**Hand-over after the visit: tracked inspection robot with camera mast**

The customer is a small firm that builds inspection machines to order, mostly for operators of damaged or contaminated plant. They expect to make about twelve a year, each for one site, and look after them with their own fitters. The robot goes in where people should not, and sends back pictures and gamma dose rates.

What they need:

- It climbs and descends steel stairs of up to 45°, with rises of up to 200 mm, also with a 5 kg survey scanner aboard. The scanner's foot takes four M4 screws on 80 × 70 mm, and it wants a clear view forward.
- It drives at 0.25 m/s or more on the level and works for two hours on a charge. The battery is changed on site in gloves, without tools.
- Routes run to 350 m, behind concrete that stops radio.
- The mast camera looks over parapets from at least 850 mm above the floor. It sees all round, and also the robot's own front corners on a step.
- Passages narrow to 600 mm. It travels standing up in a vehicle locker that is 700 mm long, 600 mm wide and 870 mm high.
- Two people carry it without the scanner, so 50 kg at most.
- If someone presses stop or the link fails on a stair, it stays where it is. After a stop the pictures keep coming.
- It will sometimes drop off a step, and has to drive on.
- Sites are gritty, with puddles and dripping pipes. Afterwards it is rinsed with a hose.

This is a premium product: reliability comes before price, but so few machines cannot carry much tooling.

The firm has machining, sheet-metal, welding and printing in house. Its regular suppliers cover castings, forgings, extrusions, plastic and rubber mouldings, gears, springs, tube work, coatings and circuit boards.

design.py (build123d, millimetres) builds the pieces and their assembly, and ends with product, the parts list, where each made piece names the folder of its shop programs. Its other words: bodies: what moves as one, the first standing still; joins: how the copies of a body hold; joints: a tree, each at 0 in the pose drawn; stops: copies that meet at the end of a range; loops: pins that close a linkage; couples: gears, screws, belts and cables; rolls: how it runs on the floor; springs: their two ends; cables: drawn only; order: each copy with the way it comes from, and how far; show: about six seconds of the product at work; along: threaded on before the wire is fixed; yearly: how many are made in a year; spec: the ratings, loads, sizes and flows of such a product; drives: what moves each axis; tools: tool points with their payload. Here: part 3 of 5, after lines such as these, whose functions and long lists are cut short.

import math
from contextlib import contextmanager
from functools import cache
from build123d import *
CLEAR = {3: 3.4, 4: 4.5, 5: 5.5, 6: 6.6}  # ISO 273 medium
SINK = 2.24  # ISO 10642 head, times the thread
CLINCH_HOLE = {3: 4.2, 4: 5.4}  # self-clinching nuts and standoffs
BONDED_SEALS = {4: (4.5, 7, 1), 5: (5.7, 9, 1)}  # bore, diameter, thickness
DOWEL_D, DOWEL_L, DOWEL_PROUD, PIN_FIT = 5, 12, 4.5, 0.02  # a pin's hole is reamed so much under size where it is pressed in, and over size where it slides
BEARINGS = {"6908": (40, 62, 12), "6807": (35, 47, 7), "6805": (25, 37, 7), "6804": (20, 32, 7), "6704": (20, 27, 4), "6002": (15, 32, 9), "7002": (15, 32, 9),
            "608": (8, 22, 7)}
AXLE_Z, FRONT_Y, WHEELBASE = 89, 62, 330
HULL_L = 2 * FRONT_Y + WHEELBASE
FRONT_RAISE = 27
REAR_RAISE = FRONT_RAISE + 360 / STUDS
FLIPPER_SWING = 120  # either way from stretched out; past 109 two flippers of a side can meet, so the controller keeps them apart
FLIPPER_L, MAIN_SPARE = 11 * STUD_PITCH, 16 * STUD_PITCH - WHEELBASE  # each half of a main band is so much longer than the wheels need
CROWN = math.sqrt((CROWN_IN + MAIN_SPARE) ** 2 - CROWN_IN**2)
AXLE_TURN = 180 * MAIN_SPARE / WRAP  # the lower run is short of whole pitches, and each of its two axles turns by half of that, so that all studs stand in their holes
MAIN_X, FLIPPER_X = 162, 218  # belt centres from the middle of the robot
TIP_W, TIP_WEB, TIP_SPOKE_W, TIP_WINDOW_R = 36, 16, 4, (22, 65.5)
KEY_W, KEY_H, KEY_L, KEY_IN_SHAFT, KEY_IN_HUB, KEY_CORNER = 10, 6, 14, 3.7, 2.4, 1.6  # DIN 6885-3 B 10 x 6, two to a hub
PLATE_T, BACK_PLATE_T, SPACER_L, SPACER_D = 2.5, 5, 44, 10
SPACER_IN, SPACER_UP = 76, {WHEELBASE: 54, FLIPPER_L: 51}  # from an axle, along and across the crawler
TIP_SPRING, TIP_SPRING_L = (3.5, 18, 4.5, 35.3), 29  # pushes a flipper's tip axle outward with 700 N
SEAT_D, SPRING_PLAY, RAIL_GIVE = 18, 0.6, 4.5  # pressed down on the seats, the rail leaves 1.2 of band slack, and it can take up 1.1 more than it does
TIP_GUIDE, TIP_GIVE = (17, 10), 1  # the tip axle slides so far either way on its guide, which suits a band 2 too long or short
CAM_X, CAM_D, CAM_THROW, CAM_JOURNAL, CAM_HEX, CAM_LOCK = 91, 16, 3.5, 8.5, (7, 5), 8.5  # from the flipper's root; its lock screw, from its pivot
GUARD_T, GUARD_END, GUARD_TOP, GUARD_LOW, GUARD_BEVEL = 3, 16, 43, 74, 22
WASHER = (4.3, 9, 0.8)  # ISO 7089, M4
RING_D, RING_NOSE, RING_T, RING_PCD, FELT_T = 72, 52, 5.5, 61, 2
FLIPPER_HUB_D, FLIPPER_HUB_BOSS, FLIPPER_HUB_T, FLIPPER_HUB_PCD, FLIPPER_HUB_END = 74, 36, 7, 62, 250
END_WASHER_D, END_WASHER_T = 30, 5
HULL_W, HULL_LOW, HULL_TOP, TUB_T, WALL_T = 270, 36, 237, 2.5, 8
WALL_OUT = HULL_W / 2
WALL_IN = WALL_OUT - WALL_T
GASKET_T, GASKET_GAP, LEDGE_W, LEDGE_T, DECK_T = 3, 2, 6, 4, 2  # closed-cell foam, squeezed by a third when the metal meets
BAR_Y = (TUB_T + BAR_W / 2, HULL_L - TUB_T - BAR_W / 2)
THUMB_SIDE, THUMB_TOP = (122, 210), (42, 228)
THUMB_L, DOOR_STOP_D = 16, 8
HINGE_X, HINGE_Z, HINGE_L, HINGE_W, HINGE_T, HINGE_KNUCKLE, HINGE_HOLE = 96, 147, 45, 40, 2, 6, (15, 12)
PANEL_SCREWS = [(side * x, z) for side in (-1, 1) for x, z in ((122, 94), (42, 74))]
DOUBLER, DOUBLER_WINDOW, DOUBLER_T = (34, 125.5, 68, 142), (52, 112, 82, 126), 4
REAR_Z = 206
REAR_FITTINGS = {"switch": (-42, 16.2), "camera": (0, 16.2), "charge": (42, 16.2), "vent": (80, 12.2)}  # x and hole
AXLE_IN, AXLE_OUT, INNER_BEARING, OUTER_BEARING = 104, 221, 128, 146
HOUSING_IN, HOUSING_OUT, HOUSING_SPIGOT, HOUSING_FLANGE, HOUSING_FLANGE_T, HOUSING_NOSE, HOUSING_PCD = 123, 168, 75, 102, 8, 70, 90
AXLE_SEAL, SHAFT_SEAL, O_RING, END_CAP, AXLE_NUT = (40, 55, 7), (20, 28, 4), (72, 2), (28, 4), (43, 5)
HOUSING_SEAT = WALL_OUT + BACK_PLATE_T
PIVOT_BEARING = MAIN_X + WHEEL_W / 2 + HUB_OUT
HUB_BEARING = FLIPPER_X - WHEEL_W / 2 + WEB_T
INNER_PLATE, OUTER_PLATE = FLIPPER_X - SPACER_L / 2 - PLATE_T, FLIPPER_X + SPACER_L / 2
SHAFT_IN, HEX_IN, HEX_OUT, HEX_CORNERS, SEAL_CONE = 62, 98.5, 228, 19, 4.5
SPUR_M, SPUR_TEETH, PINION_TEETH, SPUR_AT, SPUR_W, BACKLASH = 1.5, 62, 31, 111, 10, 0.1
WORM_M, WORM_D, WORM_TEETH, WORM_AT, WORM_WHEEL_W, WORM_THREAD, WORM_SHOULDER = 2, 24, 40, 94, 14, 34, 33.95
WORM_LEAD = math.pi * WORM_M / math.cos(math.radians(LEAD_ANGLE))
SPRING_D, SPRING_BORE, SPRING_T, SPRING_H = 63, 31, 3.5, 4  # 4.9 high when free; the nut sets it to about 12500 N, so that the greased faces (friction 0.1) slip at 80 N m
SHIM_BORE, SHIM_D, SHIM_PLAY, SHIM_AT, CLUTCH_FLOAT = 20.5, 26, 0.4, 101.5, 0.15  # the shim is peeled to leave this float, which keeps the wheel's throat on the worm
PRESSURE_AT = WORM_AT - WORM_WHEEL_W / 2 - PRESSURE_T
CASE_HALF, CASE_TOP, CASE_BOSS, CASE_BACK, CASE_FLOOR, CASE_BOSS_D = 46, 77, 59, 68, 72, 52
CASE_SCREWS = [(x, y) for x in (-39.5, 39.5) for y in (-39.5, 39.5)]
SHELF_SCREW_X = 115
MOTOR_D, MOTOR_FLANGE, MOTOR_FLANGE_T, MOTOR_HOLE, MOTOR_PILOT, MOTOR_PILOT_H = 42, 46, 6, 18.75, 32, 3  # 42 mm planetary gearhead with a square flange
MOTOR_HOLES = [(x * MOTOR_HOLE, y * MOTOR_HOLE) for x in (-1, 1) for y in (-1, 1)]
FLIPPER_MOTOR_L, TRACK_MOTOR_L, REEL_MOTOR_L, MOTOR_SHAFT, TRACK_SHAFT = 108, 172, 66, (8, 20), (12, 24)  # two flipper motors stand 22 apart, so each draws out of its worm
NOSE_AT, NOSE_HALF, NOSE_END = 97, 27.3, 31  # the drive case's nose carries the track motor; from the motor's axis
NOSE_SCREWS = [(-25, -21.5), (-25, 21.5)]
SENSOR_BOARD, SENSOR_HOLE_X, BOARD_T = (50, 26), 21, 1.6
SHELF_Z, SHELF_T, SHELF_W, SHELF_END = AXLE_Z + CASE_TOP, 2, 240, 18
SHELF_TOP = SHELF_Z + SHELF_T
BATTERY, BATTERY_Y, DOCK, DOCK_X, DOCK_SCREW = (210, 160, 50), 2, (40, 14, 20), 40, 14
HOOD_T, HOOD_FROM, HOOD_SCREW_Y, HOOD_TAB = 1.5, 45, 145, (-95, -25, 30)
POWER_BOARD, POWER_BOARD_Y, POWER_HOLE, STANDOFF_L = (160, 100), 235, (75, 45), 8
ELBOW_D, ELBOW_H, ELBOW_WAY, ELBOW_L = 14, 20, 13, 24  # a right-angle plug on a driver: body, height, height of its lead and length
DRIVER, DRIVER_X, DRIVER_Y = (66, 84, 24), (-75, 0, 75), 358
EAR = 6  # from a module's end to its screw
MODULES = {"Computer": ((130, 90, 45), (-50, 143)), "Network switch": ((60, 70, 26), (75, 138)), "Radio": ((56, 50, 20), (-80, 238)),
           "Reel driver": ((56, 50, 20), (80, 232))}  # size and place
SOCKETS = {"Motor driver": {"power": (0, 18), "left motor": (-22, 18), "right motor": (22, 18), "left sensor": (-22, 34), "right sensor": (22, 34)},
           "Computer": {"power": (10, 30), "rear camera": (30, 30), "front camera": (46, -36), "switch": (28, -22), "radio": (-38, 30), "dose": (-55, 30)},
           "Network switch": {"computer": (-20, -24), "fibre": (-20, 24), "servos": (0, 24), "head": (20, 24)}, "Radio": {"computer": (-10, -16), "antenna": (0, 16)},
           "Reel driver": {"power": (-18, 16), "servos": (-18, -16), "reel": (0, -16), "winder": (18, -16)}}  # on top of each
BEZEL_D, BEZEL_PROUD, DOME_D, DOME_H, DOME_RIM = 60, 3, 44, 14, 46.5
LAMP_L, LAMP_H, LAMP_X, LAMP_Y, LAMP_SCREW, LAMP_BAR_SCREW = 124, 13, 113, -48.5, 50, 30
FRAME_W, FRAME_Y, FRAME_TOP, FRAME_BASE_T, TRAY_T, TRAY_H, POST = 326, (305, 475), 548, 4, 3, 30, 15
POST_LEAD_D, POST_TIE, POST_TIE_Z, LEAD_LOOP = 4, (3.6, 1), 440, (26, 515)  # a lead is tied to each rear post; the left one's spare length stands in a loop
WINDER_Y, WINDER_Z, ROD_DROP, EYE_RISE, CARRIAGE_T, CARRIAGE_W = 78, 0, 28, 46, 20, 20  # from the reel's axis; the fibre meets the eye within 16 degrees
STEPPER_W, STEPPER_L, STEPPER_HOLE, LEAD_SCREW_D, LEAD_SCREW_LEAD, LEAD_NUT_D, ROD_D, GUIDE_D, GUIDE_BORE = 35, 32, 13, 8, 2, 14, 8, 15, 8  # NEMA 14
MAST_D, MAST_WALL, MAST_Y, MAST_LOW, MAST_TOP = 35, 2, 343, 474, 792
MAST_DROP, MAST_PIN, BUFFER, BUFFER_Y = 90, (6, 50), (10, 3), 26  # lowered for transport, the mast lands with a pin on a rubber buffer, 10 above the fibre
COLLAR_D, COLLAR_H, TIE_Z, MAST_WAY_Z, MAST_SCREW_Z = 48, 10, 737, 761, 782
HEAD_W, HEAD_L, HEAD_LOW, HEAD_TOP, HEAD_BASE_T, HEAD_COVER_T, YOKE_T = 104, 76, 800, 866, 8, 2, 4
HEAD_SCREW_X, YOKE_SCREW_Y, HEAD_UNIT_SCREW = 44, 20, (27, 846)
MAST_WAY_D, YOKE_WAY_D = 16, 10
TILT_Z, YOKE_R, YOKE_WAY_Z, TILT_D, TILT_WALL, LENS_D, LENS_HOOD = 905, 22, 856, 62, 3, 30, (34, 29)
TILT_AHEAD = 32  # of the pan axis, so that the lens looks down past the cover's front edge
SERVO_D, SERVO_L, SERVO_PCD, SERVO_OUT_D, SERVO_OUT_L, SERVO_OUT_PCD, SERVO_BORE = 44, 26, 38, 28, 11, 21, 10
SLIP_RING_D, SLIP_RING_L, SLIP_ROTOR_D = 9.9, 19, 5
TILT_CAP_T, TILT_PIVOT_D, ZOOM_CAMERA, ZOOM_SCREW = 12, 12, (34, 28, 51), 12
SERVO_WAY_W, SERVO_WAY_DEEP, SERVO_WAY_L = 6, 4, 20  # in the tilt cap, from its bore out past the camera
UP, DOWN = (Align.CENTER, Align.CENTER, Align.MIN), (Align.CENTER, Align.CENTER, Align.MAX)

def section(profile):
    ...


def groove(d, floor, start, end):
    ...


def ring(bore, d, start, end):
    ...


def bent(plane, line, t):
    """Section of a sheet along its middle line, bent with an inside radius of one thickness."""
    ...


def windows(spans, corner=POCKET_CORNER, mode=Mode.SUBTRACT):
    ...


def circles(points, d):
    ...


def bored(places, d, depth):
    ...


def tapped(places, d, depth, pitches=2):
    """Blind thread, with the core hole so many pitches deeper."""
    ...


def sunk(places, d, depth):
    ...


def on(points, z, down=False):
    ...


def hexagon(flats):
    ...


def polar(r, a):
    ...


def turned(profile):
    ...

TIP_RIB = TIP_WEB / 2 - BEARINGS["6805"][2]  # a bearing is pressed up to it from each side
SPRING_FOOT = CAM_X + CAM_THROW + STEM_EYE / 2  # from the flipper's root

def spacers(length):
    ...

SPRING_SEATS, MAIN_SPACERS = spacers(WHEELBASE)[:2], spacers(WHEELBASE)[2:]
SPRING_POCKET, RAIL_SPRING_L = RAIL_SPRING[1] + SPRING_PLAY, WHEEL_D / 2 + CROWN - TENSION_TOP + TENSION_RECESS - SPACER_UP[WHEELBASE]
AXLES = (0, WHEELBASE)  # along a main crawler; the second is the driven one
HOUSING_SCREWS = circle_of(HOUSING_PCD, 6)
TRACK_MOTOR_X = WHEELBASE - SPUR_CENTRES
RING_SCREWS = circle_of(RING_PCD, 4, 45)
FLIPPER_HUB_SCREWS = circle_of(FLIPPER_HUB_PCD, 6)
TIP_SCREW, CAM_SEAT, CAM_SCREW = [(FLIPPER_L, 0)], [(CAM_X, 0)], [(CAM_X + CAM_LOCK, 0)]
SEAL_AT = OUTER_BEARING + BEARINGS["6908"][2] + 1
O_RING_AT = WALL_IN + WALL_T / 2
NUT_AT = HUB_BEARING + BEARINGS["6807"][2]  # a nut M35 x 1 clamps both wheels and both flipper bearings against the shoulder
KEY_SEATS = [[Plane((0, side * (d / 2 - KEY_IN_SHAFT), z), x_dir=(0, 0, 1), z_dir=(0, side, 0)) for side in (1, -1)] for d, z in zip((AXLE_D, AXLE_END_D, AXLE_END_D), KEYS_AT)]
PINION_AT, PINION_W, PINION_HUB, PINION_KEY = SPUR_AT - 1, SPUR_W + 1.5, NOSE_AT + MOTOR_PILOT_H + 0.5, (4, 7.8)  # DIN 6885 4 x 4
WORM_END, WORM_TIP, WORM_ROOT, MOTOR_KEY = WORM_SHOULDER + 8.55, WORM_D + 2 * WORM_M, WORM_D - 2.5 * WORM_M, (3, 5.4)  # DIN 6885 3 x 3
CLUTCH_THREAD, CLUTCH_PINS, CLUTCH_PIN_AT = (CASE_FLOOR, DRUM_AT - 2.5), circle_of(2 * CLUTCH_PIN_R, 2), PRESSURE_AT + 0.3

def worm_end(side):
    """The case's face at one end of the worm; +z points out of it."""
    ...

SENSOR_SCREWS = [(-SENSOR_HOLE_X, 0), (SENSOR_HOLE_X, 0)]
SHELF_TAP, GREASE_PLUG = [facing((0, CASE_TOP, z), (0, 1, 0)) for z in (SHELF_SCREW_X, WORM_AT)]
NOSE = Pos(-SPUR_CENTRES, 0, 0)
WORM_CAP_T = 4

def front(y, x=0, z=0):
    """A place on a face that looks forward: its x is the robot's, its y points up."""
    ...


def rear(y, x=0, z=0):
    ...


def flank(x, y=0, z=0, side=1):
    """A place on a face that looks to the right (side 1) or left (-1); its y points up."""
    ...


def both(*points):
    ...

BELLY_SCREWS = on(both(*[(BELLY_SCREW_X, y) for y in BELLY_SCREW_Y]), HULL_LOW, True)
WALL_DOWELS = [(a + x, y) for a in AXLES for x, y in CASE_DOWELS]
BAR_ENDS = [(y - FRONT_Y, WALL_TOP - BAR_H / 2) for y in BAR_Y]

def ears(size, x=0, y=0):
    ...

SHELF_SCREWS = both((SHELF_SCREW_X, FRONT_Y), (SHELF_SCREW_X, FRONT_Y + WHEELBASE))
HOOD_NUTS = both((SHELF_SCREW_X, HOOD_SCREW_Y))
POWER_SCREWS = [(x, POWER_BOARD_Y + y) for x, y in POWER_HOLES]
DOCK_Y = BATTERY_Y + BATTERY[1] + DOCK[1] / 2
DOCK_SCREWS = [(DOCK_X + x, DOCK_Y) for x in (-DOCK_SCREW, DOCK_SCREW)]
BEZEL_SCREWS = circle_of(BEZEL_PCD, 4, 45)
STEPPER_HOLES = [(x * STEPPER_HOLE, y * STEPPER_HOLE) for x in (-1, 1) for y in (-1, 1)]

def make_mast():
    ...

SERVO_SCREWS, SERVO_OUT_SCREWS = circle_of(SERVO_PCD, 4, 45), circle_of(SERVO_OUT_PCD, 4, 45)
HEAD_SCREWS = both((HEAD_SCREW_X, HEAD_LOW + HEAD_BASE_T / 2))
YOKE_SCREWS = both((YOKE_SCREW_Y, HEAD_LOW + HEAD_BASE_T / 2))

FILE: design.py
def make_head_cover():
    y, top = HEAD_L / 2 - HEAD_COVER_T / 2, HEAD_TOP - HEAD_COVER_T / 2
    with BuildPart() as part:
        extrude(bent(Plane.YZ, [(-y, HEAD_LOW), (-y, top), (y, top), (y, HEAD_LOW)], HEAD_COVER_T), HEAD_W / 2 - 0.3, both=True)
        bored([front(-HEAD_L / 2, *p) for p in HEAD_SCREWS + both(HEAD_UNIT_SCREW)] + [rear(HEAD_L / 2, *p) for p in HEAD_SCREWS], CLEAR[3], HEAD_COVER_T)
    return part.part


def yoke_outline(side):
    """The arm leans forward, which is -x on the right side and +x on the left."""
    with BuildSketch() as outline:
        windows([(-HEAD_L / 2, HEAD_L / 2, HEAD_LOW, HEAD_TOP)], 2, Mode.ADD)
        pivot, (left, right) = Vector(-side * TILT_AHEAD, TILT_Z), [Vector(p) for p in both((HEAD_L / 2, HEAD_TOP - 2))]
        with Locations(pivot):
            Circle(YOKE_R)
        touch = lambda p, way: pivot + (p - pivot).normalized().rotate(Axis.Z, way * math.degrees(math.acos(YOKE_R / (p - pivot).length))) * YOKE_R
        Polygon(left, right, touch(right, 1), touch(left, -1), align=None)
        circles(YOKE_SCREWS, CLEAR[4])
    return outline.sketch


def make_yoke_drive_plate():
    with BuildPart() as part:
        extrude(yoke_outline(1), YOKE_T)
        bored(on([(x - TILT_AHEAD, TILT_Z + z) for x, z in SERVO_OUT_SCREWS], YOKE_T), CLEAR[3], YOKE_T)
    return part.part


def make_yoke_pivot_plate():
    with BuildPart() as part:
        extrude(yoke_outline(-1), YOKE_T)
        bored(on([(TILT_AHEAD, TILT_Z)], YOKE_T), TILT_PIVOT_D + 2, YOKE_T)
        bored(on([(0, YOKE_WAY_Z)], YOKE_T), YOKE_WAY_D, YOKE_T)
    return part.part


TILT_HALF, TILT_FACE, TILT_BORE = HEAD_W / 2 - 1, HEAD_W / 2 - SERVO_OUT_L, TILT_D - 2 * TILT_WALL
TILT_END_T, WINDOW_T = 5, 2
TILT_CAP_SCREWS = [Rot(0, 0, a) * Pos(TILT_D / 2, 0, TILT_CAP_T / 2 - TILT_HALF) * Rot(0, 90, 0) for a in (0, 120, 240)]
ZOOM_SCREWS = [(-ZOOM_SCREW, 0), (ZOOM_SCREW, 0)]


def make_tilt_drum():
    """The head camera's shell; it looks along -x."""
    lens = flank(-LENS_HOOD[1], side=-1)
    with BuildPart() as part:
        wall = [(TILT_BORE, -TILT_HALF), (TILT_D, -TILT_HALF, 1), (TILT_D, TILT_HALF, 1), (TILT_BORE, TILT_HALF), (TILT_BORE, TILT_FACE + TILT_END_T),
                (SERVO_OUT_D + 1, TILT_FACE + TILT_END_T), (SERVO_OUT_D + 1, TILT_FACE), (TILT_BORE, TILT_FACE)]
        revolve(section(wall), Axis.Z)
        with Locations(lens):
            Cylinder(LENS_HOOD[0] / 2, 6, align=DOWN)
            Cylinder(LENS_HOOD[0] / 2, 6, align=UP, mode=Mode.SUBTRACT)
        bored([lens], LENS_D + 0.4, WINDOW_T + 0.5)
        bored([lens], LENS_D - 5, 7)
        bored(on(SERVO_SCREWS, TILT_FACE + TILT_END_T), CLEAR[3], TILT_END_T)
        bored(TILT_CAP_SCREWS, CLEAR[3], TILT_WALL + 1)
    return part.part


TILT_CAP = [(8, -TILT_HALF - YOKE_T - 2, 0.5), (TILT_PIVOT_D - 0.03, -TILT_HALF - YOKE_T - 2, 0.5), (TILT_PIVOT_D - 0.03, -TILT_HALF), (TILT_BORE - 0.4, -TILT_HALF, 0.3),
            (TILT_BORE - 0.4, TILT_CAP_T - TILT_HALF, 0.5), (8, TILT_CAP_T - TILT_HALF, 0.5)]


def make_tilt_cap():
    """The camera covers its bore; the tilt servo's lead passes under the camera in a channel."""
    with BuildPart() as part:
        revolve(section(TILT_CAP), Axis.Z)
        with BuildSketch(Plane.XY.offset(TILT_CAP_T - TILT_HALF)):
            SlotCenterPoint((0, SERVO_WAY_L / 2), (0, SERVO_WAY_L), SERVO_WAY_W)
        extrude(amount=-SERVO_WAY_DEEP, mode=Mode.SUBTRACT)
        tapped(TILT_CAP_SCREWS, 3, 11.5)
        sunk(on(ZOOM_SCREWS, -TILT_HALF, True), 3, TILT_CAP_T)
    return part.part


# ================================================================ bought parts, drawn simply to their sizes
@cache
def make_screw(standard, d, length):
    """ISO4762 cap, ISO7380 button or ISO10642 countersunk head, or an ISO4026 set screw; the shank points to -z."""
    shank = [(0, -length), (d, -length, 0.1 * d)]
    if standard == "ISO4762":
        head, top, key = {3: 5.5, 4: 7, 5: 8.5, 6: 10}[d], d, d - 1 + 0.5 * (d == 3)
        profile = [(d, 0), (head, 0), (head, top, 0.1 * d)]
    elif standard == "ISO7380":
        head, top, key = {3: 5.7, 4: 7.6, 5: 9.5, 6: 10.5}[d], 0.55 * d, {3: 2, 4: 2.5, 5: 3, 6: 4}[d]
        profile = [(d, 0), (head, 0), (head, 0.15 * top), (0.9 * head, 0.42 * top), (0.7 * head, 0.78 * top), (0.44 * head, top)]
    elif standard == "ISO4026":
        top, key, profile = 0, d / 2, [(d, 0, 0.1 * d)]
    else:
        top, key = 0, {3: 2, 4: 2.5, 5: 3, 6: 4}[d]
        profile = [(d, (1 - SINK) * d / 2), (SINK * d, 0)]
    with BuildPart() as part:
        revolve(section([*shank, *profile, (0, top)]), Axis.Z)
        extrude(Pos(0, 0, top) * hexagon(key), -0.44 * d, mode=Mode.SUBTRACT)
    return part.part


def make_bearing_ring(size, outer):
    """The seals belong to the outer ring and lie below its faces."""
    bore, d, w = BEARINGS[size]
    split, lip = bore + 0.32 * (d - bore), d - 0.25 * (d - bore)
    if not outer:
        return turned([(bore, 0, 0.3), (split, 0), (split, w), (bore, w, 0.3)])
    return turned([(split + 0.1, 0.3), (lip, 0.3), (lip, 0), (d, 0, 0.3), (d, w, 0.3), (lip, w), (lip, w - 0.3), (split + 0.1, w - 0.3)])


def make_lip_seal(shaft, d, w):
    """The open side looks along +z."""
    gap = d - shaft
    return turned([(shaft, 0), (d, 0, 0.4), (d, w, 0.4), (d - 0.25 * gap, w), (d - 0.25 * gap, 0.3 * w), (shaft + 0.35 * gap, 0.3 * w), (shaft + 0.4 * gap, 0.9 * w),
                   (shaft + 0.2 * gap, 0.9 * w), (shaft, 0.7 * w), (shaft + 0.15 * gap, 0.3 * w), (shaft, 0.1 * w)])


def make_o_ring(bore, cord):
    with BuildPart() as part:
        Torus((bore + cord) / 2, cord / 2)
    return part.part


def make_circlip(floor, width, lug, t):
    """DIN 471 and 472, with the lugs for the pliers; width and lug are negative in a bore."""
    with BuildPart() as part:
        with BuildSketch():
            Circle(floor / 2 + max(width, 0))
            Circle(floor / 2 + min(width, 0), mode=Mode.SUBTRACT)
            eyes = [polar((floor + lug) / 2, -math.pi / 2 + side * (abs(lug) + 2) / (floor + lug)) for side in (-1, 1)]
            with Locations(*eyes):
                Circle(abs(lug) / 2 - 0.05)
            circles(eyes, 2)
            Rectangle(2.4, floor, align=(Align.CENTER, Align.MAX), mode=Mode.SUBTRACT)
        extrude(amount=t)
    return part.part

def make_key():
    with BuildPart() as part:
        Box(KEY_L, KEY_W, KEY_H, align=UP)
        chamfer(part.edges().filter_by(Axis.X), 0.4)
    return part.part


def make_end_cap():
    """Its open side looks along -z."""
    d, high = END_CAP
    return turned([(0, 0), (d, 0, 0.3), (d, -high, 0.3), (d - 2.5, -high), (d - 2.5, -1), (0, -1)])


def make_pin(d, length):
    return turned([(0, 0), (d, 0, 0.5), (d, length, 0.5), (0, length)])


def make_clinch_nut():
    """M4; its knurled shank bites into the hole."""
    shank = CLINCH_HOLE[4] + 0.08
    return turned([(4, -0.9), (shank, -0.9), (shank, 0), (7.9, 0), (7.9, 2), (4, 2)])


def make_lock_nut(d, flats, high):
    with BuildPart() as part:
        extrude(hexagon(flats), high)
        Cylinder(d / 2, high, align=UP, mode=Mode.SUBTRACT)
    return part.part


def make_slotted_nut(thread, d, high):
    """The narrow face on z = 0 bears on the work."""
    with BuildPart() as part:
        revolve(section([(thread, 0), (d, 0, 2), (d, high, 0.5), (thread, high)]), Axis.Z)
        with PolarLocations(d / 2, 4):
            Box(4, 5, high, align=UP, mode=Mode.SUBTRACT)
    return part.part


def make_disc_spring():
    """As fitted."""
    return turned([(SPRING_BORE, 0), (SPRING_D, SPRING_H - SPRING_T), (SPRING_D, SPRING_H), (SPRING_BORE, SPRING_T)])


def make_gear_motor(length, shaft):
    """Gearhead, brushless motor, brake and encoder in one case; the shaft points to +z, the socket to +x."""
    seam = lambda z: groove(MOTOR_D, MOTOR_D - 0.8, z, z + 0.6)
    with BuildPart() as part:
        with BuildSketch():
            RectangleRounded(MOTOR_FLANGE, MOTOR_FLANGE, 2)
            circles(MOTOR_HOLES, CLEAR[4])
        extrude(amount=-MOTOR_FLANGE_T)
        revolve(section([(0, -length), (MOTOR_D, -length, 1), *seam(-0.8 * length), *seam(-0.45 * length), (MOTOR_D, 0), (MOTOR_PILOT - 0.03, 0),
                         (MOTOR_PILOT - 0.03, MOTOR_PILOT_H, 0.3), (26, MOTOR_PILOT_H), (26, 1), (0, 1)]), Axis.Z)
        with Locations((MOTOR_D / 2, 0, 8 - length)):
            Box(10, 14, 9)
        bored(on([(0, 0)], 1), shaft + 0.1, 13)
    return part.part


def make_motor_shaft():
    """Its collar stands 1 clear of the worm, so that no thrust reaches the gearhead."""
    d, length = MOTOR_SHAFT
    with BuildPart() as part:
        revolve(section([(0, -12), (d - 0.02, -12), (d - 0.02, 1.5), (d + 4, 1.5), (d + 4, 2.5), (d - 0.02, 2.5), (d - 0.02, length, 0.4), (0, length)]), Axis.Z)
        with Locations((0, 0, 5)):
            Box(MOTOR_KEY[0] - 0.02, MOTOR_KEY[1] - 0.2, 14, align=(Align.CENTER, Align.MAX, Align.MIN))  # its key
    return part.part


def make_track_motor_shaft():
    d, length = TRACK_SHAFT
    with BuildPart() as part:
        revolve(section([(0, -12), (d, -12), (d, 1.5), (16, 1.5), (16, PINION_HUB - NOSE_AT), (d - 0.02, PINION_HUB - NOSE_AT), (d - 0.02, length, 0.4), (0, length)]),
                Axis.Z)
        with Locations((0, 0, 6)):
            Box(PINION_KEY[0] - 0.02, PINION_KEY[1] - 0.3, 16, align=(Align.CENTER, Align.MIN, Align.MIN))  # its key
    return part.part


def make_hinge_leaf(side):
    """Side -1 is the fixed leaf, which holds the pin."""
    r, third = HINGE_KNUCKLE / 2, HINGE_L / 3
    with BuildPart() as part:
        with BuildSketch():
            windows([(-HINGE_L / 2, HINGE_L / 2, *sorted((side * (r + 0.2), side * HINGE_W / 2)))], 1, Mode.ADD)
        extrude(amount=HINGE_T)
        for x in (-third, third) if side < 0 else (0,):
            with Locations((x, side * r / 2 + side * 0.5, 0)):
                Box(third - 0.2, r + 1, HINGE_T, align=UP)
            with Locations((x, 0, r)):
                Cylinder(r, third - 0.2, rotation=(0, 90, 0))
        with Locations((0, 0, r)):
            Cylinder(1.5 + 0.03 * (side > 0), HINGE_L - 1, rotation=(0, 90, 0), mode=Mode.ADD if side < 0 else Mode.SUBTRACT)
        sunk(on(both((HINGE_HOLE[0], side * HINGE_HOLE[1])), HINGE_T), 3, HINGE_T)
    return part.part


def make_thumb_screw():
    with BuildPart() as part:
        revolve(section([(0, -THUMB_L), (4, -THUMB_L, 0.4), (4, 0), (8, 0), (8, 6), (16, 6, 0.4), (16, 9.5, 0.4), (4, 9.5), (0, 8.5)]), Axis.Z)
        with Locations((0, 0, 7.75)), PolarLocations(8, 24):
            Box(0.7, 0.7, 3.5, rotation=(0, 0, 45), mode=Mode.SUBTRACT)
    return part.part


def make_block(size, corner=2, holes=(), d=3):
    """A closed unit that stands on z = 0, with tapped holes in its underside."""
    with BuildPart() as part:
        Box(*size, align=UP)
        fillet(part.edges().filter_by(Axis.Z), corner)
        if holes:
            bored(on(holes, 0, True), d, 2.5 * d)
    return part.part


BLADE, BLADE_X = (1.5, 8, 8), (-6, 6)  # the dock's contacts


def make_battery():
    with BuildPart() as part:
        Box(*BATTERY, align=UP)
        fillet(part.edges(), 3)
        with Locations((0, -BATTERY[1] / 2, BATTERY[2] / 2)):  # a grip that the fingers hook into
            Box(80, 20, 18, align=(Align.CENTER, Align.MIN, Align.MAX), mode=Mode.SUBTRACT)
            with Locations((0, 4, 0)):
                Box(80, 16, 14, align=(Align.CENTER, Align.MIN, Align.MIN), mode=Mode.SUBTRACT)
        with Locations(*[(DOCK_X + x, BATTERY[1] / 2, DOCK[2] / 2) for x in BLADE_X]):
            Box(BLADE[0], BLADE[1] + 2, BLADE[2] + 2, align=(Align.CENTER, Align.MAX, Align.CENTER), mode=Mode.SUBTRACT)
    return part.part


def make_battery_dock():
    with BuildPart() as part:
        add(make_block(DOCK, 2, both((DOCK_SCREW, 0))))
        with Locations(*[(x, -DOCK[1] / 2, DOCK[2] / 2) for x in BLADE_X]):
            Box(*BLADE, align=(Align.CENTER, Align.MAX, Align.CENTER))
    return part.part


def make_module(name):
    """A cased electronic unit with two mounting ears, and its sockets on top."""
    size = w, length, high = MODULES[name][0] if name in MODULES else DRIVER
    with BuildPart() as part:
        with BuildSketch():
            RectangleRounded(w, length + 4 * EAR, 4)
            circles(ears(size), CLEAR[3])
        extrude(amount=2)
        Box(w, length, high, align=UP)
        with Locations((0, 0, high)), GridLocations(0, length / 9, 1, 3):
            Box(w, length / 18, 8, mode=Mode.SUBTRACT)  # cooling ribs
        with BuildSketch(Plane.XY.offset(high)), Locations(*SOCKETS[name].values()):
            Circle(6)
            Circle(4.8, mode=Mode.SUBTRACT)
        extrude(amount=3)
    return part.part


def make_driver_plug():
    """Its lead leaves along -y."""
    with BuildPart() as part:
        revolve(section([(0, 0), (9.64, 0, 0.4), (9.64, 3), (ELBOW_D, 3), (ELBOW_D, ELBOW_H, 1), (0, ELBOW_H)]), Axis.Z)
        with Locations(front(0, 0, ELBOW_WAY)):
            Cone(6, 5, ELBOW_L, align=UP)
    return part.part


def make_fitting(head, high, d, deep, bore=0):
    """A round panel fitting: head on z = 0, threaded body behind it."""
    return turned([(bore, -deep), (d, -deep, 0.5), (d, 0), (head, 0), (head, high, min(2, high / 2)), (bore, high)])


def make_stop_head():
    return turned([(0, 5), (13, 5), (13, 13), (30, 13, 1), (30, 22), (26, 25.5), (18, 27), (0, 27)])


def make_gland():
    with BuildPart() as part:
        extrude(hexagon(15), 3.5)
        revolve(section([(0, -8), (12, -8), (12, 5.5), (16.7, 5.5), (16.7, 16), (15.9, 17), (12, 22), (0, 22)]), Axis.Z)
        bored(on([(0, 0)], 22), 6.5, 30)
    return part.part


def make_grommet(hole, bore, wall):
    return turned([(bore, -wall - 1.5), (hole + 2, -wall - 1.5, 0.5), (hole + 2, -wall), (hole, -wall), (hole, 0), (hole + 4, 0), (hole + 4, 1.5, 0.5), (bore, 1.5)])


RISER_CABLES = {"computer": ((-9.5, 0), 6), "reel": ((8, 0), 5), "lamps": ((0, -10), 3), "camera": ((2, 9), 4),
                "stop": ((-6, 9), 4)}  # place in the riser, and diameter


def make_sealing_grommet(hole, wall, cables):
    """It is squeezed in its hole, and so grips each cable."""
    with BuildPart() as part:
        add(make_grommet(hole + 0.6, 0, wall))
        for point, d in cables.values():
            bored(on([point], 2), d, wall + 4)
    return part.part


def make_mast_grommet():
    """As it sits on the round of the tube."""
    with BuildPart() as part:
        revolve(section(ring(MAST_D - 2 * MAST_WALL - 2, MAST_D + 2, -MAST_WAY_D, MAST_WAY_D)), Axis.Z)
        with Locations(flank(0)):
            Cylinder(MAST_WAY_D / 2 + 1.5, MAST_D, align=UP, mode=Mode.INTERSECT)
            Cylinder(MAST_WAY_D / 2 - 1.5, MAST_D, align=UP, mode=Mode.SUBTRACT)
        with Locations((0, 0, -MAST_WAY_Z)):
            add(make_mast(), mode=Mode.SUBTRACT)
    return part.part


def make_antenna():
    with BuildPart() as part:
        add(make_fitting(16, 18, 12, 10))
        with Locations(Pos(0, 0, 11) * Rot(-90, 0, 0)):
            Cone(5, 3.5, 110, align=UP)
    return part.part


def make_dome():
    r = (DOME_D**2 / 4 + DOME_H**2) / 2 / DOME_H
    with BuildPart() as part:
        with Locations((0, 0, 2 + DOME_H - r)):
            Sphere(r)
        split(bisect_by=Plane.XY.offset(2))
        Cylinder(DOME_RIM / 2, 2, align=UP)
        with Locations((0, 0, 2 + DOME_H - r)):
            Sphere(r - 2, mode=Mode.SUBTRACT)
    return part.part


FRONT_CAMERA_L = 50


def make_front_camera():
    with BuildPart() as part:
        Box(30, 30, FRONT_CAMERA_L, align=DOWN)
        revolve(section([(0, -3), (BEZEL_D + 4, -3), (BEZEL_D + 4, 0), (38, 0), (38, 5), (28, 9), (24, 9), (24, 15, 1), (14, 15), (10, 13), (0, 14)]), Axis.Z)
        bored(on(BEZEL_SCREWS, 0), CLEAR[3], 3)
    return part.part


LAMP_DEEP, LAMP_LENS = 8, 3


def make_lamp_body():
    return make_block((LAMP_L, LAMP_DEEP, LAMP_H), 1, both((LAMP_SCREW, 0)))


def make_lamp_lens():
    with BuildPart() as part:
        with Locations((0, -(LAMP_DEEP + LAMP_LENS) / 2, 0)):
            Box(LAMP_L, LAMP_LENS, LAMP_H, align=UP)
        fillet(part.edges().filter_by(Axis.X).group_by(Axis.Y)[0], 2)
        with Locations((0, -LAMP_DEEP / 2 - LAMP_LENS, 0)), GridLocations(LAMP_L / 4, 0, 3, 1):
            Box(1, 2, LAMP_H, align=UP, mode=Mode.SUBTRACT)  # four cells of three diodes
    return part.part


def make_servo_case():
    with BuildPart() as part:
        revolve(section([(SERVO_BORE, -SERVO_L), (SERVO_D, -SERVO_L, 1), (SERVO_D, 0, 0.3), (SERVO_OUT_D + 0.1, 0), (SERVO_OUT_D + 0.1, -8), (SERVO_BORE, -8)]), Axis.Z)
        bored(on(SERVO_SCREWS, 0), 3, 7)
    return part.part


def make_servo_output():
    with BuildPart() as part:
        revolve(section(ring(SERVO_BORE, SERVO_OUT_D, -8, SERVO_OUT_L)), Axis.Z)
        bored(on(SERVO_OUT_SCREWS, SERVO_OUT_L), 3, 8)
    return part.part


def make_slip_ring():
    return turned([(0, 0), (SLIP_RING_D, 0, 0.3), (SLIP_RING_D, SLIP_RING_L - 0.5, 0.3), (SLIP_ROTOR_D + 0.1, SLIP_RING_L - 0.5), (SLIP_ROTOR_D + 0.1, 2), (0, 2)])


def make_slip_ring_rotor():
    top = SERVO_OUT_L + SERVO_L
    return turned([(0, 2.1), (SLIP_ROTOR_D, 2.1), (SLIP_ROTOR_D, SLIP_RING_L + 1), (SLIP_RING_D, SLIP_RING_L + 1, 0.3), (SLIP_RING_D, top, 0.3), (0, top)])


def make_zoom_camera():
    with BuildPart() as part:
        add(make_block(ZOOM_CAMERA, 2, ZOOM_SCREWS))
        with Locations(flank(-ZOOM_CAMERA[0] / 2 - 3, 0, TILT_HALF - TILT_CAP_T, -1)):
            Cylinder(11, 6, align=DOWN)
            Cone(6, 8, 1, align=DOWN, mode=Mode.SUBTRACT)
    return part.part


def make_stepper():
    with BuildPart() as part:
        Box(STEPPER_W, STEPPER_W, STEPPER_L, align=DOWN)
        chamfer(part.edges().filter_by(Axis.Z), 2)
        Cylinder(BEARINGS["608"][1] / 2 - 0.04, 2, align=UP)
        bored(on(STEPPER_HOLES, 0), CLEAR[3], STEPPER_L)
        bored(on([(0, 0)], 2), LEAD_SCREW_D + 0.1, 22)
    return part.part


def make_lead_nut():
    """Knurled, for pressing into plastic."""
    with BuildPart() as part:
        revolve(section(ring(LEAD_SCREW_D + 0.1, LEAD_NUT_D + 0.1, 0, CARRIAGE_T)), Axis.Z)
        with PolarLocations(LEAD_NUT_D / 2, 24):
            Box(0.5, 0.5, CARRIAGE_T, rotation=(0, 0, 45), align=UP, mode=Mode.SUBTRACT)
    return part.part


def make_rotary_joint():
    with BuildPart() as part:
        with BuildSketch():
            RectangleRounded(MOTOR_FLANGE, MOTOR_FLANGE, 2)
            circles(MOTOR_HOLES, CLEAR[4])
        extrude(amount=-MOTOR_FLANGE_T)
        revolve(section([(0, -32), (8, -32), (8, -26), (22, -26, 1), (22, -2), (MOTOR_PILOT - 0.03, -2), (MOTOR_PILOT - 0.03, MOTOR_PILOT_H, 0.3), (26, MOTOR_PILOT_H), (26, 1),
                         (0, 1)]), Axis.Z)
        bored(on([(0, 0)], 1), MOTOR_SHAFT[0] + 0.1, 13)
    return part.part


def make_ring(bore, d, high):
    return turned(ring(bore, d, 0, high))


def make_bush(bore, d, flange, length):
    return turned([(bore, -1), (flange, -1), (flange, 0), (d, 0), (d, length, 0.3), (bore, length)])


def make_buffer():
    return turned([(0, -BUFFER[1]), (BUFFER[0], -BUFFER[1], 0.5), (BUFFER[0], 0), (0, 0)])


COLLAR_SCREW = [(0, 0), (4, 0), (4, 28), (9, 28, 0.5), (9, 40, 0.5), (0, 40)]


def make_collar():
    with BuildPart() as part:
        revolve(section([(MAST_D, 0), (COLLAR_D, 0, 0.5), (COLLAR_D, COLLAR_H, 0.5), (MAST_D, COLLAR_H)]), Axis.Z)
        with Locations(flank(0, (MAST_D + COLLAR_D) / 4, COLLAR_H / 2, -1)):
            add(turned(COLLAR_SCREW))
        Box(1.5, COLLAR_D, COLLAR_H, align=(Align.CENTER, Align.MIN, Align.MIN), mode=Mode.SUBTRACT)
    return part.part


def make_tube_plug():
    bore = MAST_D - 2 * MAST_WALL
    return turned([(3, -4), (MAST_D, -4, 1), (MAST_D, 0), (bore - 1, 0), *[(bore + rib, z + 2 * k) for z in (2, 5, 8) for k, rib in ((0, -1), (0, 0.8), (1, -1))],
                   (bore - 1, 12, 0.5), (bore - 4, 12), (bore - 4, -1), (3, -1)])


HEAD_CABLE_D, TIE_W = 5, 7.6
TIE_X = (MAST_D + HEAD_CABLE_D) / 2


def make_post_tie():
    """Round a post and the lead on its front face."""
    with BuildSketch() as held:
        Rectangle(POST, POST)
        with Locations((0, -POST / 2)):
            Trapezoid(POST, POST_LEAD_D, 35, rotation=180, align=(Align.CENTER, Align.MIN))
    with BuildPart() as part:
        with BuildSketch():
            offset(held.sketch, POST_TIE[1])
            add(held.sketch, mode=Mode.SUBTRACT)
        extrude(amount=POST_TIE[0] / 2, both=True)
        with Locations((0, (POST + POST_TIE[1]) / 2, 0)):
            Box(6, 4, POST_TIE[0] + 2, align=(Align.CENTER, Align.MIN, Align.CENTER))
    return part.part


def make_cable_tie():
    def loop(t):
        rise = math.asin((MAST_D - HEAD_CABLE_D) / 2 / TIE_X)
        upper = [(x + (d / 2 + t) * math.sin(rise), (d / 2 + t) * math.cos(rise)) for x, d in ((0, MAST_D), (TIE_X, HEAD_CABLE_D))]
        with BuildSketch() as sketch:
            Circle(MAST_D / 2 + t)
            with Locations((TIE_X, 0)):
                Circle(HEAD_CABLE_D / 2 + t)
            Polygon(*[(x, -y) for x, y in upper], *upper[::-1], align=None)
        return sketch.sketch

    with BuildPart() as part:
        extrude(loop(1.2) - loop(0), TIE_W / 2, both=True)
        with Locations((0, MAST_D / 2 + 0.5, 0)):
            Box(9, 6, TIE_W + 3, align=(Align.CENTER, Align.MIN, Align.CENTER))
    return part.part


def make_plug(d, length):
    return turned([(0, -length / 2), (d, -length / 2, d / 4), (d, length / 2, d / 4), (0, length / 2)])


def make_splitter():
    """Its third leg sticks in the grommet."""
    with BuildPart() as part:
        add(make_plug(*SPLITTER))
        with Locations(flank(0)):
            Cylinder(SPLITTER_TAIL[0] / 2, SPLITTER_TAIL[1], align=UP)
    return part.part


# ================================================================ bookkeeping of the assembly: each step names its copies, their body and their way in
PLACES, BODIES, JOINS, JOINTS, COUPLES, DRIVES, STOPS, LOOPS, SPRINGS, STEPS = {}, {"hull": []}, [], [], [], [], [], [], [], [[]]
HEADS = {"Cap": "ISO4762", "Button": "ISO7380", "Countersunk": "ISO10642", "Set": "ISO4026"}
HERE, X, Y, Z = Location(), Vector(1, 0, 0), Vector(0, 1, 0), Vector(0, 0, 1)


def listed(v):
    return [round(c, 3) + 0 for c in v]


def toward(frame, x=0, y=0, z=0):
    return (frame * Pos(x, y, z)).position - frame.position


def new(name, place, body="hull"):
    PLACES.setdefault(name, []).append(place)
    BODIES.setdefault(body, []).append(f"{name}-{len(PLACES[name])}")
    return BODIES[body][-1]


def put(copies, *path, **words):
    if len(path) == 1:
        words |= {"from": listed(path[0].normalized()), "travel": round(path[0].length, 1)}
    elif path:
        words["path"] = [listed(move) for move in path]
    STEPS[-1].append({"put": copies, **words})
    return copies


def fit(name, place, *path, body="hull", join=(), **words):
    """One copy; join is its kind, then what it is joined to."""
    copy = put([new(name, place, body)], *path, **words)[0]
    JOINS.extend([copy, other, join[0]] for other in join[1:])
    return copy


def fit_all(name, places, travel, body="hull", join=(), before=()):
    """Copies that each come in along their own z, one step for each direction; before is the way to there."""
    ways = {}
    for place in places:
        ways.setdefault(tuple(listed(toward(place, z=travel))), []).append(new(name, place, body))
    copies = [copy for way, some in ways.items() for copy in put(some, Vector(way), *before)]
    JOINS.extend([copy, other, join[0]] for copy in copies for other in join[1:])
    return copies


def screws(head, d, length, places, frame=HERE, body="hull", before=()):
    """The crawlers shake everything, so all go in with thread lock, which also seals the threads that pass through the hull."""
    return fit_all(f"{head} screw M{d}x{length}, thread lock", [frame * p for p in places], length + 6, body, before=before)


def sealed_screws(head, d, length, places, frame=HERE):
    fit_all(f"Bonded seal M{d}", [frame * p for p in places], 15)
    screws(head, d, length, [p * lift(BONDED_SEALS[d][2]) for p in places], frame)


def unit(parts, place, way):
    """The pieces of one bought unit, each on its body."""
    return put([new(name, place, body) for name, body in parts], way)


def bearing(size, place, travel, inner, outer):
    return unit([(f"Bearing {size} inner ring", inner), (f"Bearing {size} outer ring", outer)], place, toward(place, z=travel))


@contextmanager
def group(name, *path, **words):
    """What is put inside is built on the bench and then goes in as one."""
    STEPS.append([])
    yield
    steps = STEPS.pop()
    STEPS[-1].append({"group": name, "steps": steps})
    put([f"@{name}"], *path, **words)


def joint(name, parent, frame, way=1, kind="hinge", **words):
    JOINTS.append({"name": name, "type": kind, "on": parent, "moves": name, "at": listed(frame.position), "axis": listed(toward(frame, z=way)), **words})


def drive(name, by, rated, peak, speed, brake):
    DRIVES.append({"joint": name, "by": by, "rated": rated, "peak": peak, "speed": speed, "brake": brake})


def sprung(copy, foot, length, on_body, moves):
    SPRINGS.append({"copy": copy, "from": [on_body, listed(foot.position)], "to": [moves, listed((foot * lift(length)).position)]})


def lift(z):
    return Pos(0, 0, z)


# ================================================================ 1. the hull
CRAWLERS = {"right": flank(0, FRONT_Y, AXLE_Z, 1), "left": flank(0, FRONT_Y + WHEELBASE, AXLE_Z, -1)}
CORNERS = {"right": ("front right", "rear right"), "left": ("rear left", "front left")}  # the idler's, then the driven one

tub = fit("Hull tub", HERE)
fit_all("Clinch nut M4", [rear(TUB_T, *p) for p in both(THUMB_SIDE)], 10, join=("press", tub))
bars = fit_all("Hull bar", [Pos(0, y, HULL_TOP) for y in BAR_Y], 30, join=("weld", tub))
ledge = fit("Seal ledge", Pos(0, HULL_L / 2, HULL_TOP - GASKET_GAP - LEDGE_T), 20 * Z, join=("weld", *bars))
walls = {side: fit("Hull wall", frame, toward(frame, z=30), join=("glue", tub, ledge, *bars)) for side, frame in CRAWLERS.items()}
screws("Countersunk", 3, 8, BELLY_SCREWS)
screws("Button", 4, 16, [frame * p for frame in CRAWLERS.values() for p in on(BAR_ENDS, WALL_OUT)])
for place in (front(TUB_T + DOUBLER_T), rear(TUB_T)):  # bedded in sealant, which shuts the screw holes before them
    fit("Panel doubler", place, 20 * Y, -toward(place, x=20), 180 * Z, join=("glue", tub))
screws("Countersunk", 3, 6, [front(0, *p) for p in PANEL_SCREWS])
for side, frame in CRAWLERS.items():  # with sealant
    fit_all("Dowel", [frame * p for p in on(WALL_DOWELS, WALL_IN - DOWEL_PROUD)], 15, join=("press", walls[side]))
    fit("End cap", frame * Pos(TRACK_MOTOR_X, 0, WALL_OUT), toward(frame, z=10), join=("press", walls[side]))


# ================================================================ 2. crawler frames and axles
def keys(pair, frame, body, *beyond):
    for seat in pair:
        fit("Key", frame * seat.location, toward(frame * seat.location, z=KEY_IN_SHAFT + 0.1 if beyond else 10), *beyond, body=body)


def past_ledge(frame, back, inward):
    """Off the wall, up to the seal's ledge, round it and out of the hull."""
    return toward(frame, z=-back), 62 * Z, toward(frame, x=8 * inward), 140 * Z


def axle_turn(driven, ratio=1):
    return Rot(0, 0, ratio * AXLE_TURN * (1 if driven else -1))


def axle_unit(corner, frame, driven):
    axle, out, keyed = f"{corner} axle", toward(frame, z=1), frame * axle_turn(driven)
    with group(f"{corner} housing", 60 * out):
        housing = fit("Axle housing", frame)
        fit("Axle seal", frame * lift(SEAL_AT), -50 * out, join=("press", housing))
        fit("O-ring", frame * lift(O_RING_AT), -15 * out)
        with group(f"{corner} hollow axle", -105 * out):
            tube = fit("Hollow axle", keyed, body=axle)
            JOINS.append([bearing("6908", frame * lift(OUTER_BEARING), 80, axle, "hull")[0], tube, "press"])
            fit("Bearing spacer", frame, -50 * out)
            JOINS.append([bearing("6908", frame * lift(INNER_BEARING), -45, axle, "hull")[0], tube, "press"])
            JOINS.append([bearing("6804", frame * lift(AXLE_IN), -15, f"{corner} flipper", axle)[1], tube, "press"])
            fit("Shaft seal", frame * lift(AXLE_OUT - SHAFT_SEAL[2]), 10 * out, body=axle, join=("press", tube))
            if driven:
                keys(KEY_SEATS[0], keyed, axle)
        fit("Housing circlip", frame * lift(INNER_BEARING - 2), -30 * out, join=("snap", housing))
    screws("Cap", 5, 20, on(HOUSING_SCREWS, HOUSING_SEAT + HOUSING_FLANGE_T), frame)
    keys(KEY_SEATS[1], keyed, axle)
    joint(axle, "hull", frame * lift(OUTER_BEARING), round(out.X))
    if driven:
        gear = fit("Spur gear", keyed, *past_ledge(frame, 30, -1), body=axle)
        fit("Gear circlip", frame * lift(SPUR_AT - 1.75), -12 * out, body=axle, join=("snap", tube))
        return gear


gears, seats = {}, {}
for side, frame in CRAWLERS.items():
    with group(f"{side} crawler frame", toward(frame, z=20)):
        fit("Main back plate", frame * lift(WALL_OUT))
        fit_all("Spacer", [frame * p for p in on(MAIN_SPACERS, MAIN_X)], 20)
        seats[side] = fit_all("Spring seat", [frame * p for p in on(SPRING_SEATS, MAIN_X)], 20)
        screws("Countersunk", 4, 12, on(spacers(WHEELBASE), WALL_OUT, True), frame)
    for corner, a in zip(CORNERS[side], AXLES):
        gears[side] = axle_unit(corner, frame * Pos(a, 0, 0), a > 0)


# ================================================================ 3. track and flipper drives
def track_drive(side, frame):
    rotor, out, ratio = f"{side} pinion", toward(frame, z=1), -SPUR_TEETH / PINION_TEETH
    shaft, axle = frame * Rot(0, 0, 180) * axle_turn(True, ratio), f"{CORNERS[side][1]} axle"
    motor = put([new("Track motor", frame * lift(NOSE_AT) * Rot(0, 0, 90)), new("Track motor shaft", shaft * lift(NOSE_AT), rotor)], -60 * out)
    screws("Cap", 4, 12, on(MOTOR_HOLES, NOSE_AT - MOTOR_FLANGE_T, True), frame)
    with group(f"{side} pinion with its bearing", 35 * out):
        pinion = fit("Pinion", shaft, body=rotor)
        JOINS.append([bearing("6704", frame * lift(WALL_IN), 10, rotor, "hull")[0], pinion, "press"])
    joint(rotor, "hull", frame * lift(NOSE_AT), round(out.X))
    COUPLES.append({"follows": rotor, "drive": axle, "ratio": ratio, "between": [pinion, gears[side]]})
    drive(axle, motor, 22, 40, 252, True)


def raised(corner):
    return FRONT_RAISE if "front" in corner else REAR_RAISE


def swing(corner, inward):
    return 180 - raised(corner) if inward > 0 else raised(corner)


def corner_drive(side, corner, frame, inward):
    flipper, rotor, out = f"{corner} flipper", f"{corner} worm", toward(frame, z=1)
    arm, near, far = frame * Rot(0, 0, swing(corner, inward)), frame * worm_end(inward), frame * worm_end(-inward)
    worm_axis = near * lift(-CASE_HALF)
    with group(f"{corner} gear case", *past_ledge(frame, 30, inward)):
        housing = fit("Gear case" if inward > 0 else "Drive case", frame)
        JOINS.append([bearing("6805", frame * lift(CASE_FLOOR - 7), 70, flipper, "hull")[1], housing, "press"])
        with group(f"{corner} clutch", 70 * out):
            hub = fit("Clutch hub", arm, body=flipper)
            fit_all("Dowel", [arm * p for p in on(CLUTCH_PINS, CLUTCH_PIN_AT + DOWEL_L, True)], 15, flipper, ("press", hub))
            wheel = fit("Worm wheel", frame * lift(WORM_AT), -40 * out, body=flipper)  # listed with the flipper, though the clutch lets it slip in a fall
            for name, z in (("Pressure plate", PRESSURE_AT), ("Disc spring", PRESSURE_AT - SPRING_H)):
                fit(name, arm * lift(z), -30 * out, body=flipper)
            fit("Clutch nut", arm * on([(0, 0)], PRESSURE_AT - SPRING_H, True)[0], -30 * out, body=flipper)
            fit("Clutch shim", arm * lift(SHIM_AT), 10 * out, body=flipper)
        worm = fit("Worm", worm_axis, toward(near, z=95), body=rotor, lead=round(WORM_LEAD, 4), at=listed(worm_axis.position))
        for end in (near, far):
            JOINS.append([bearing("7002", end * lift(-MOTOR_PILOT_H - BEARINGS["7002"][2]), 20, rotor, "hull")[0], worm, "press"])
        fit("Worm cap", far, toward(far, z=10))
        screws("Countersunk", 4, 10, on(MOTOR_HOLES, WORM_CAP_T), far)
        motor = unit([("Flipper motor", "hull"), ("Flipper motor shaft", rotor)], near * Rot(180, 0, 0), toward(near, z=30))
        screws("Cap", 4, 12, on(MOTOR_HOLES, MOTOR_FLANGE_T), near)
        fit("Angle sensor board", frame * lift(CASE_BOSS - BOARD_T), -15 * out)
        screws("Cap", 3, 6, on(SENSOR_SCREWS, CASE_BOSS - BOARD_T, True), frame)
        if inward < 0:
            track_drive(side, frame * NOSE)
    sealed_screws("Cap", 5, 16, on(CASE_SCREWS, WALL_OUT), frame)
    if inward < 0:
        sealed_screws("Cap", 5, 16, on(NOSE_SCREWS, WALL_OUT), frame * NOSE)
    fit("Grease plug", frame * GREASE_PLUG * lift(-0.5), 15 * Z)
    joint(flipper, "hull", frame * lift(FLIPPER_X), -inward, range=[round(way * FLIPPER_SWING - raised(corner), 1) for way in (-1, 1)])
    joint(rotor, "hull", worm_axis)
    COUPLES.append({"follows": rotor, "drive": flipper, "ratio": -WORM_TEETH, "between": [worm, wheel]})
    drive(flipper, motor, 50, 80, 25, True)


for k, inward in ((1, -1), (0, 1)):  # the drive cases first: their long motors lie under the other two cases' flipper motors
    for side, frame in CRAWLERS.items():
        corner_drive(side, CORNERS[side][k], frame * Pos(AXLES[k], 0, 0), inward)


# ================================================================ 4. main belts and flippers
def track(name, kind, place, body):
    """The endless belt is laid round its wheels and rails while they lie loose on the bench; then all go on sideways as one, and a cord draws the lips over the tongues."""
    with group(name, in_place="wound"):
        steel = fit(f"{kind} band", place, body=body)  # it runs round, and is listed with the frame that it runs on
        fit(f"{kind} belt", place, body=body, join=("overmould", steel), in_place="poured")  # pressed on the band in a mould beforehand
    return steel

def flipper_unit(corner, frame, inward):
    flipper, axle, tip, out = f"{corner} flipper", f"{corner} axle", f"{corner} tip wheel", toward(frame, z=1)
    arm, keyed = frame * Rot(0, 0, swing(corner, inward)), frame * axle_turn(inward < 0)
    slide, fork, stem, spring_foot = f"{corner} tip axle", f"{corner} tip fork", f"{corner} spring stem", arm * flank(SPRING_FOOT, 0, FLIPPER_X)
    end, middle = arm * Pos(FLIPPER_L, 0, FLIPPER_X), arm * Pos(FLIPPER_L / 2, 0, 0) * Rot(0, 0, 180 * (inward > 0))
    upper, lower = [[(x - FLIPPER_L / 2, y) for x, y in spacers(FLIPPER_L) if y * way > 0] for way in (1, -1)]

    def close_side(face, down):
        way = -1 if down else 1
        fit_all("Washer", [middle * p for p in on(lower, face, down)], 10, flipper)
        fit("Belt guard", middle * lift(face + way * WASHER[2]) * Rot(0, 180 * down, 0), 10 * way * out, body=flipper)
        screws("Countersunk", 4, 16, on(lower, face + way * (WASHER[2] + GUARD_T), down), middle, flipper)

    with group(f"{corner} flipper frame", 45 * out):
        ring = fit("Pivot ring", arm, body=flipper)
        JOINS.append([bearing("6807", frame * lift(PIVOT_BEARING), 15, axle, flipper)[1], ring, "press"])
        fit("Felt ring", arm * lift(INNER_PLATE - RING_T - FELT_T), -10 * out, body=flipper, join=("glue", ring))
        fit("Flipper inner plate mirrored" if inward > 0 else "Flipper inner plate", arm * lift(INNER_PLATE), 10 * out, body=flipper)
        screws("Countersunk", 3, 8, on(RING_SCREWS, INNER_PLATE + PLATE_T), arm, flipper)
        fit_all("Spacer", [middle * p for p in on(lower, FLIPPER_X)], 20, flipper)
        close_side(INNER_PLATE, True)
    keys(KEY_SEATS[2], keyed, axle, 50 * out)
    with group(f"{corner} flipper track", 60 * out):
        root = fit("Drive wheel", keyed * lift(FLIPPER_X) * Rot(0, 180, 0), body=axle)
        with group(f"{corner} tip", 50 * out):
            wheel = fit("Tip wheel", end * Rot(0, 0, -swing(corner, inward)) * axle_turn(inward < 0), body=tip)
            for z, travel in ((-TIP_WEB / 2, -20), (TIP_RIB, 20)):
                JOINS.append([bearing("6805", end * lift(z), travel, slide, tip)[1], wheel, "press"])
            fit("Tip fork", end, toward(end, x=-100), body=fork)
            pin = fit("Tip axle", end, -50 * out, body=slide)
            fit("Tip sleeve", end, 20 * out, body=slide, join=("glue", pin))  # retaining compound
            guide = fit("Tip guide", end, 50 * out, body=flipper)
            spring = fit("Tip spring", spring_foot, toward(end, x=-20), body=stem)
            fit("Spring stem", spring_foot, toward(end, x=-50), body=stem)
        fit_all("Flipper rail", [middle * lift(FLIPPER_X) * Rot(0, 0, turn) for turn in (0, 180)], 50, flipper)
        steel = track(f"{corner} flipper belt", "Flipper", arm * lift(FLIPPER_X) * Rot(180 * (inward > 0), 0, 0), flipper)
    screws("Button", 6, 12, on(TIP_SCREW, INNER_PLATE, True), arm, flipper)
    fit_all("Rail post", [middle * p for p in on(upper, FLIPPER_X)], 55, flipper)
    fit("Tension cam", arm * Pos(CAM_X + CAM_THROW, 0, FLIPPER_X), 55 * out, body=flipper)  # listed as it is set
    bearing("6807", frame * lift(HUB_BEARING), 35, axle, flipper)
    fit("Axle nut", frame * lift(NUT_AT), 30 * out, body=axle)
    with group(f"{corner} shaft", 185 * out):
        shaft = fit("Flipper shaft", arm, body=flipper)  # non-setting sealant in the clutch hub's hexagon keeps the grease from the sensor board
        fit("Sensor magnet", arm * lift(SHAFT_IN), -10 * out, body=flipper, join=("glue", shaft))
    with group(f"{corner} flipper side", 50 * out):
        fit("Flipper hub", arm, body=flipper)
        fit("Flipper outer plate", arm * lift(OUTER_PLATE), 15 * out, body=flipper)
        screws("Button", 5, 10, on(FLIPPER_HUB_SCREWS, OUTER_PLATE + PLATE_T), arm, flipper)
    close_side(OUTER_PLATE + PLATE_T, False)
    screws("Button", 4, 10, on(upper, OUTER_PLATE + PLATE_T), middle, flipper)
    screws("Button", 6, 12, on(TIP_SCREW, OUTER_PLATE + PLATE_T), arm, flipper)
    screws("Button", 3, 8, on(CAM_SCREW, OUTER_PLATE + PLATE_T), arm, flipper)
    fit("End washer", arm * lift(FLIPPER_HUB_END), 10 * out, body=flipper)
    screws("Countersunk", 6, 16, [lift(FLIPPER_HUB_END + END_WASHER_T)], arm, flipper)
    joint(slide, flipper, end * flank(0), kind="slide", range=[-TIP_GIVE, 0])
    STOPS.extend({"joint": slide, "at": at, "between": pair} for at, pair in ((-TIP_GIVE, [pin, guide]), (0, [wheel, steel])))
    joint(stem, flipper, arm * Pos(CAM_X + CAM_THROW, 0, FLIPPER_X))
    joint(fork, stem, spring_foot * lift(TIP_SPRING_L), kind="slide")
    LOOPS.append({"between": [fork, slide], "at": listed(end.position), "axis": listed(out)})
    sprung(spring, spring_foot, TIP_SPRING_L, stem, fork)
    joint(tip, slide, end, round(out.X))
    COUPLES.append({"follows": tip, "drive": axle, "between": [wheel, root], "belt": steel})


TYRES, SIDE_FACE = [], MAIN_X + SPACER_L / 2 + PLATE_T
for side, frame in CRAWLERS.items():
    idler, driven = [f"{corner} axle" for corner in CORNERS[side]]
    out, middle, wheels = toward(frame, z=1), frame * Pos(WHEELBASE / 2, 0, MAIN_X), []
    slide = f"{side} tension rail"
    for foot in [frame * rear(y, x, MAIN_X) for x, y in SPRING_SEATS]:
        sprung(fit("Rail spring", foot, 20 * Z), foot, RAIL_SPRING_L, "hull", slide)
    upper_rail = fit("Tension rail", middle * Pos(0, CROWN, 0), 50 * Z, body=slide)
    with group(f"{side} main track", 90 * out):
        for a, body in zip(AXLES, (idler, driven)):
            wheels.append(fit("Drive wheel", frame * Pos(a, 0, MAIN_X) * axle_turn(a > 0), *[50 * out] * len(wheels), body=body))
        fit("Main rail", middle * Rot(0, 0, 180), 50 * out)
        steel = track(f"{side} main belt", "Main", frame * lift(MAIN_X), "hull")
    joint(slide, "hull", middle * rear(SPACER_UP[WHEELBASE]), kind="slide", range=[-RAIL_GIVE, 0])
    STOPS.extend({"joint": slide, "at": at, "between": [upper_rail, other]} for at, other in ((-RAIL_GIVE, seats[side][0]), (0, steel)))
    COUPLES.append({"follows": idler, "drive": driven, "between": wheels, "belt": steel})
    TYRES.append([driven, wheels[1]])
    fit("Main side plate", frame * lift(MAIN_X + SPACER_L / 2), toward(frame, z=45))
    screws("Button", 4, 10, on(spacers(WHEELBASE), SIDE_FACE), frame)
    for corner, a, inward in zip(CORNERS[side], AXLES, (1, -1)):
        flipper_unit(corner, frame * Pos(a, 0, 0), inward)


# ================================================================ 5. shelf, rear fittings, battery and door
def modules_on(sheet, z, modules):
    for name, size, (x, y) in modules:
        fit_all("Standoff", on(ears(size, x, y), z), -12, join=("press", sheet))
        fit(name, Pos(x, y, z + STANDOFF_L), 150 * Z)
        screws("Cap", 3, 6, on(ears(size, x, y), z + STANDOFF_L + 2))


with group("shelf", 90 * Z):
    shelf = fit("Shelf", lift(SHELF_Z))
    fit_all("Clinch nut M4", on(HOOD_NUTS, SHELF_Z, True), 10, join=("press", shelf))
    fit_all("Standoff", on(POWER_SCREWS, SHELF_Z), -12, join=("press", shelf))
    modules_on(shelf, SHELF_Z, [("Motor driver", DRIVER, (x, DRIVER_Y)) for x in DRIVER_X])
    for x, driver in zip(DRIVER_X, [c for c in BODIES["hull"] if c.startswith("Motor driver")]):
        plugs = [(x + dx, DRIVER_Y + dy) for name, (dx, dy) in SOCKETS["Motor driver"].items() if "sensor" not in name]
        fit_all("Driver plug", on(plugs, SHELF_Z + STANDOFF_L + DRIVER[2]), 20, join=("press", driver))
    fit("Power board", Pos(0, POWER_BOARD_Y, SHELF_Z + STANDOFF_L), 40 * Z)
    screws("Cap", 3, 6, on(POWER_SCREWS, SHELF_Z + STANDOFF_L + BOARD_T))
    fit("Battery dock", Pos(DOCK_X, DOCK_Y, SHELF_TOP), 30 * Z)
    screws("Button", 3, 8, on(DOCK_SCREWS, SHELF_Z, True))
hood = fit("Battery hood", lift(SHELF_TOP), 80 * Z)
screws("Button", 4, 10, on([p for p in SHELF_SCREWS if p[1] > FRONT_Y], SHELF_TOP) + on(both((SHELF_SCREW_X, FRONT_Y)), SHELF_TOP + HOOD_T))
screws("Button", 4, 8, on(HOOD_NUTS, SHELF_TOP + HOOD_T))

FITTINGS = {"stop": (["Stop button body", "Stop button head"], (20, 5, 16, 28)), "switch": (["Key switch"], (19, 6, 16, 28)), "camera": (["Rear camera"], (22, 12, 16, 25)),
            "charge": (["Charging socket"], (20, 10, 16, 16)), "vent": (["Vent"], (17, 6, 12, 8))}  # head, its height, thread and depth
for key, (x, _) in REAR_FITTINGS.items():
    names, (_, _, d, deep) = FITTINGS[key]
    unit([(name, "hull") for name in names], rear(HULL_L, x, REAR_Z), (deep + 5) * Y)
    fit(f"Lock nut M{d}", front(HULL_L - TUB_T, x, REAR_Z), -32 * Y, 50 * Z)

battery = fit("Battery", Pos(0, BATTERY_Y + BATTERY[1] / 2, SHELF_TOP), -(BATTERY[1] + 10) * Y, body="battery")
fit_all("Hinge pad", [front(0, x, HINGE_Z - HINGE_HOLE[1]) for x in (-HINGE_X, HINGE_X)], 10)
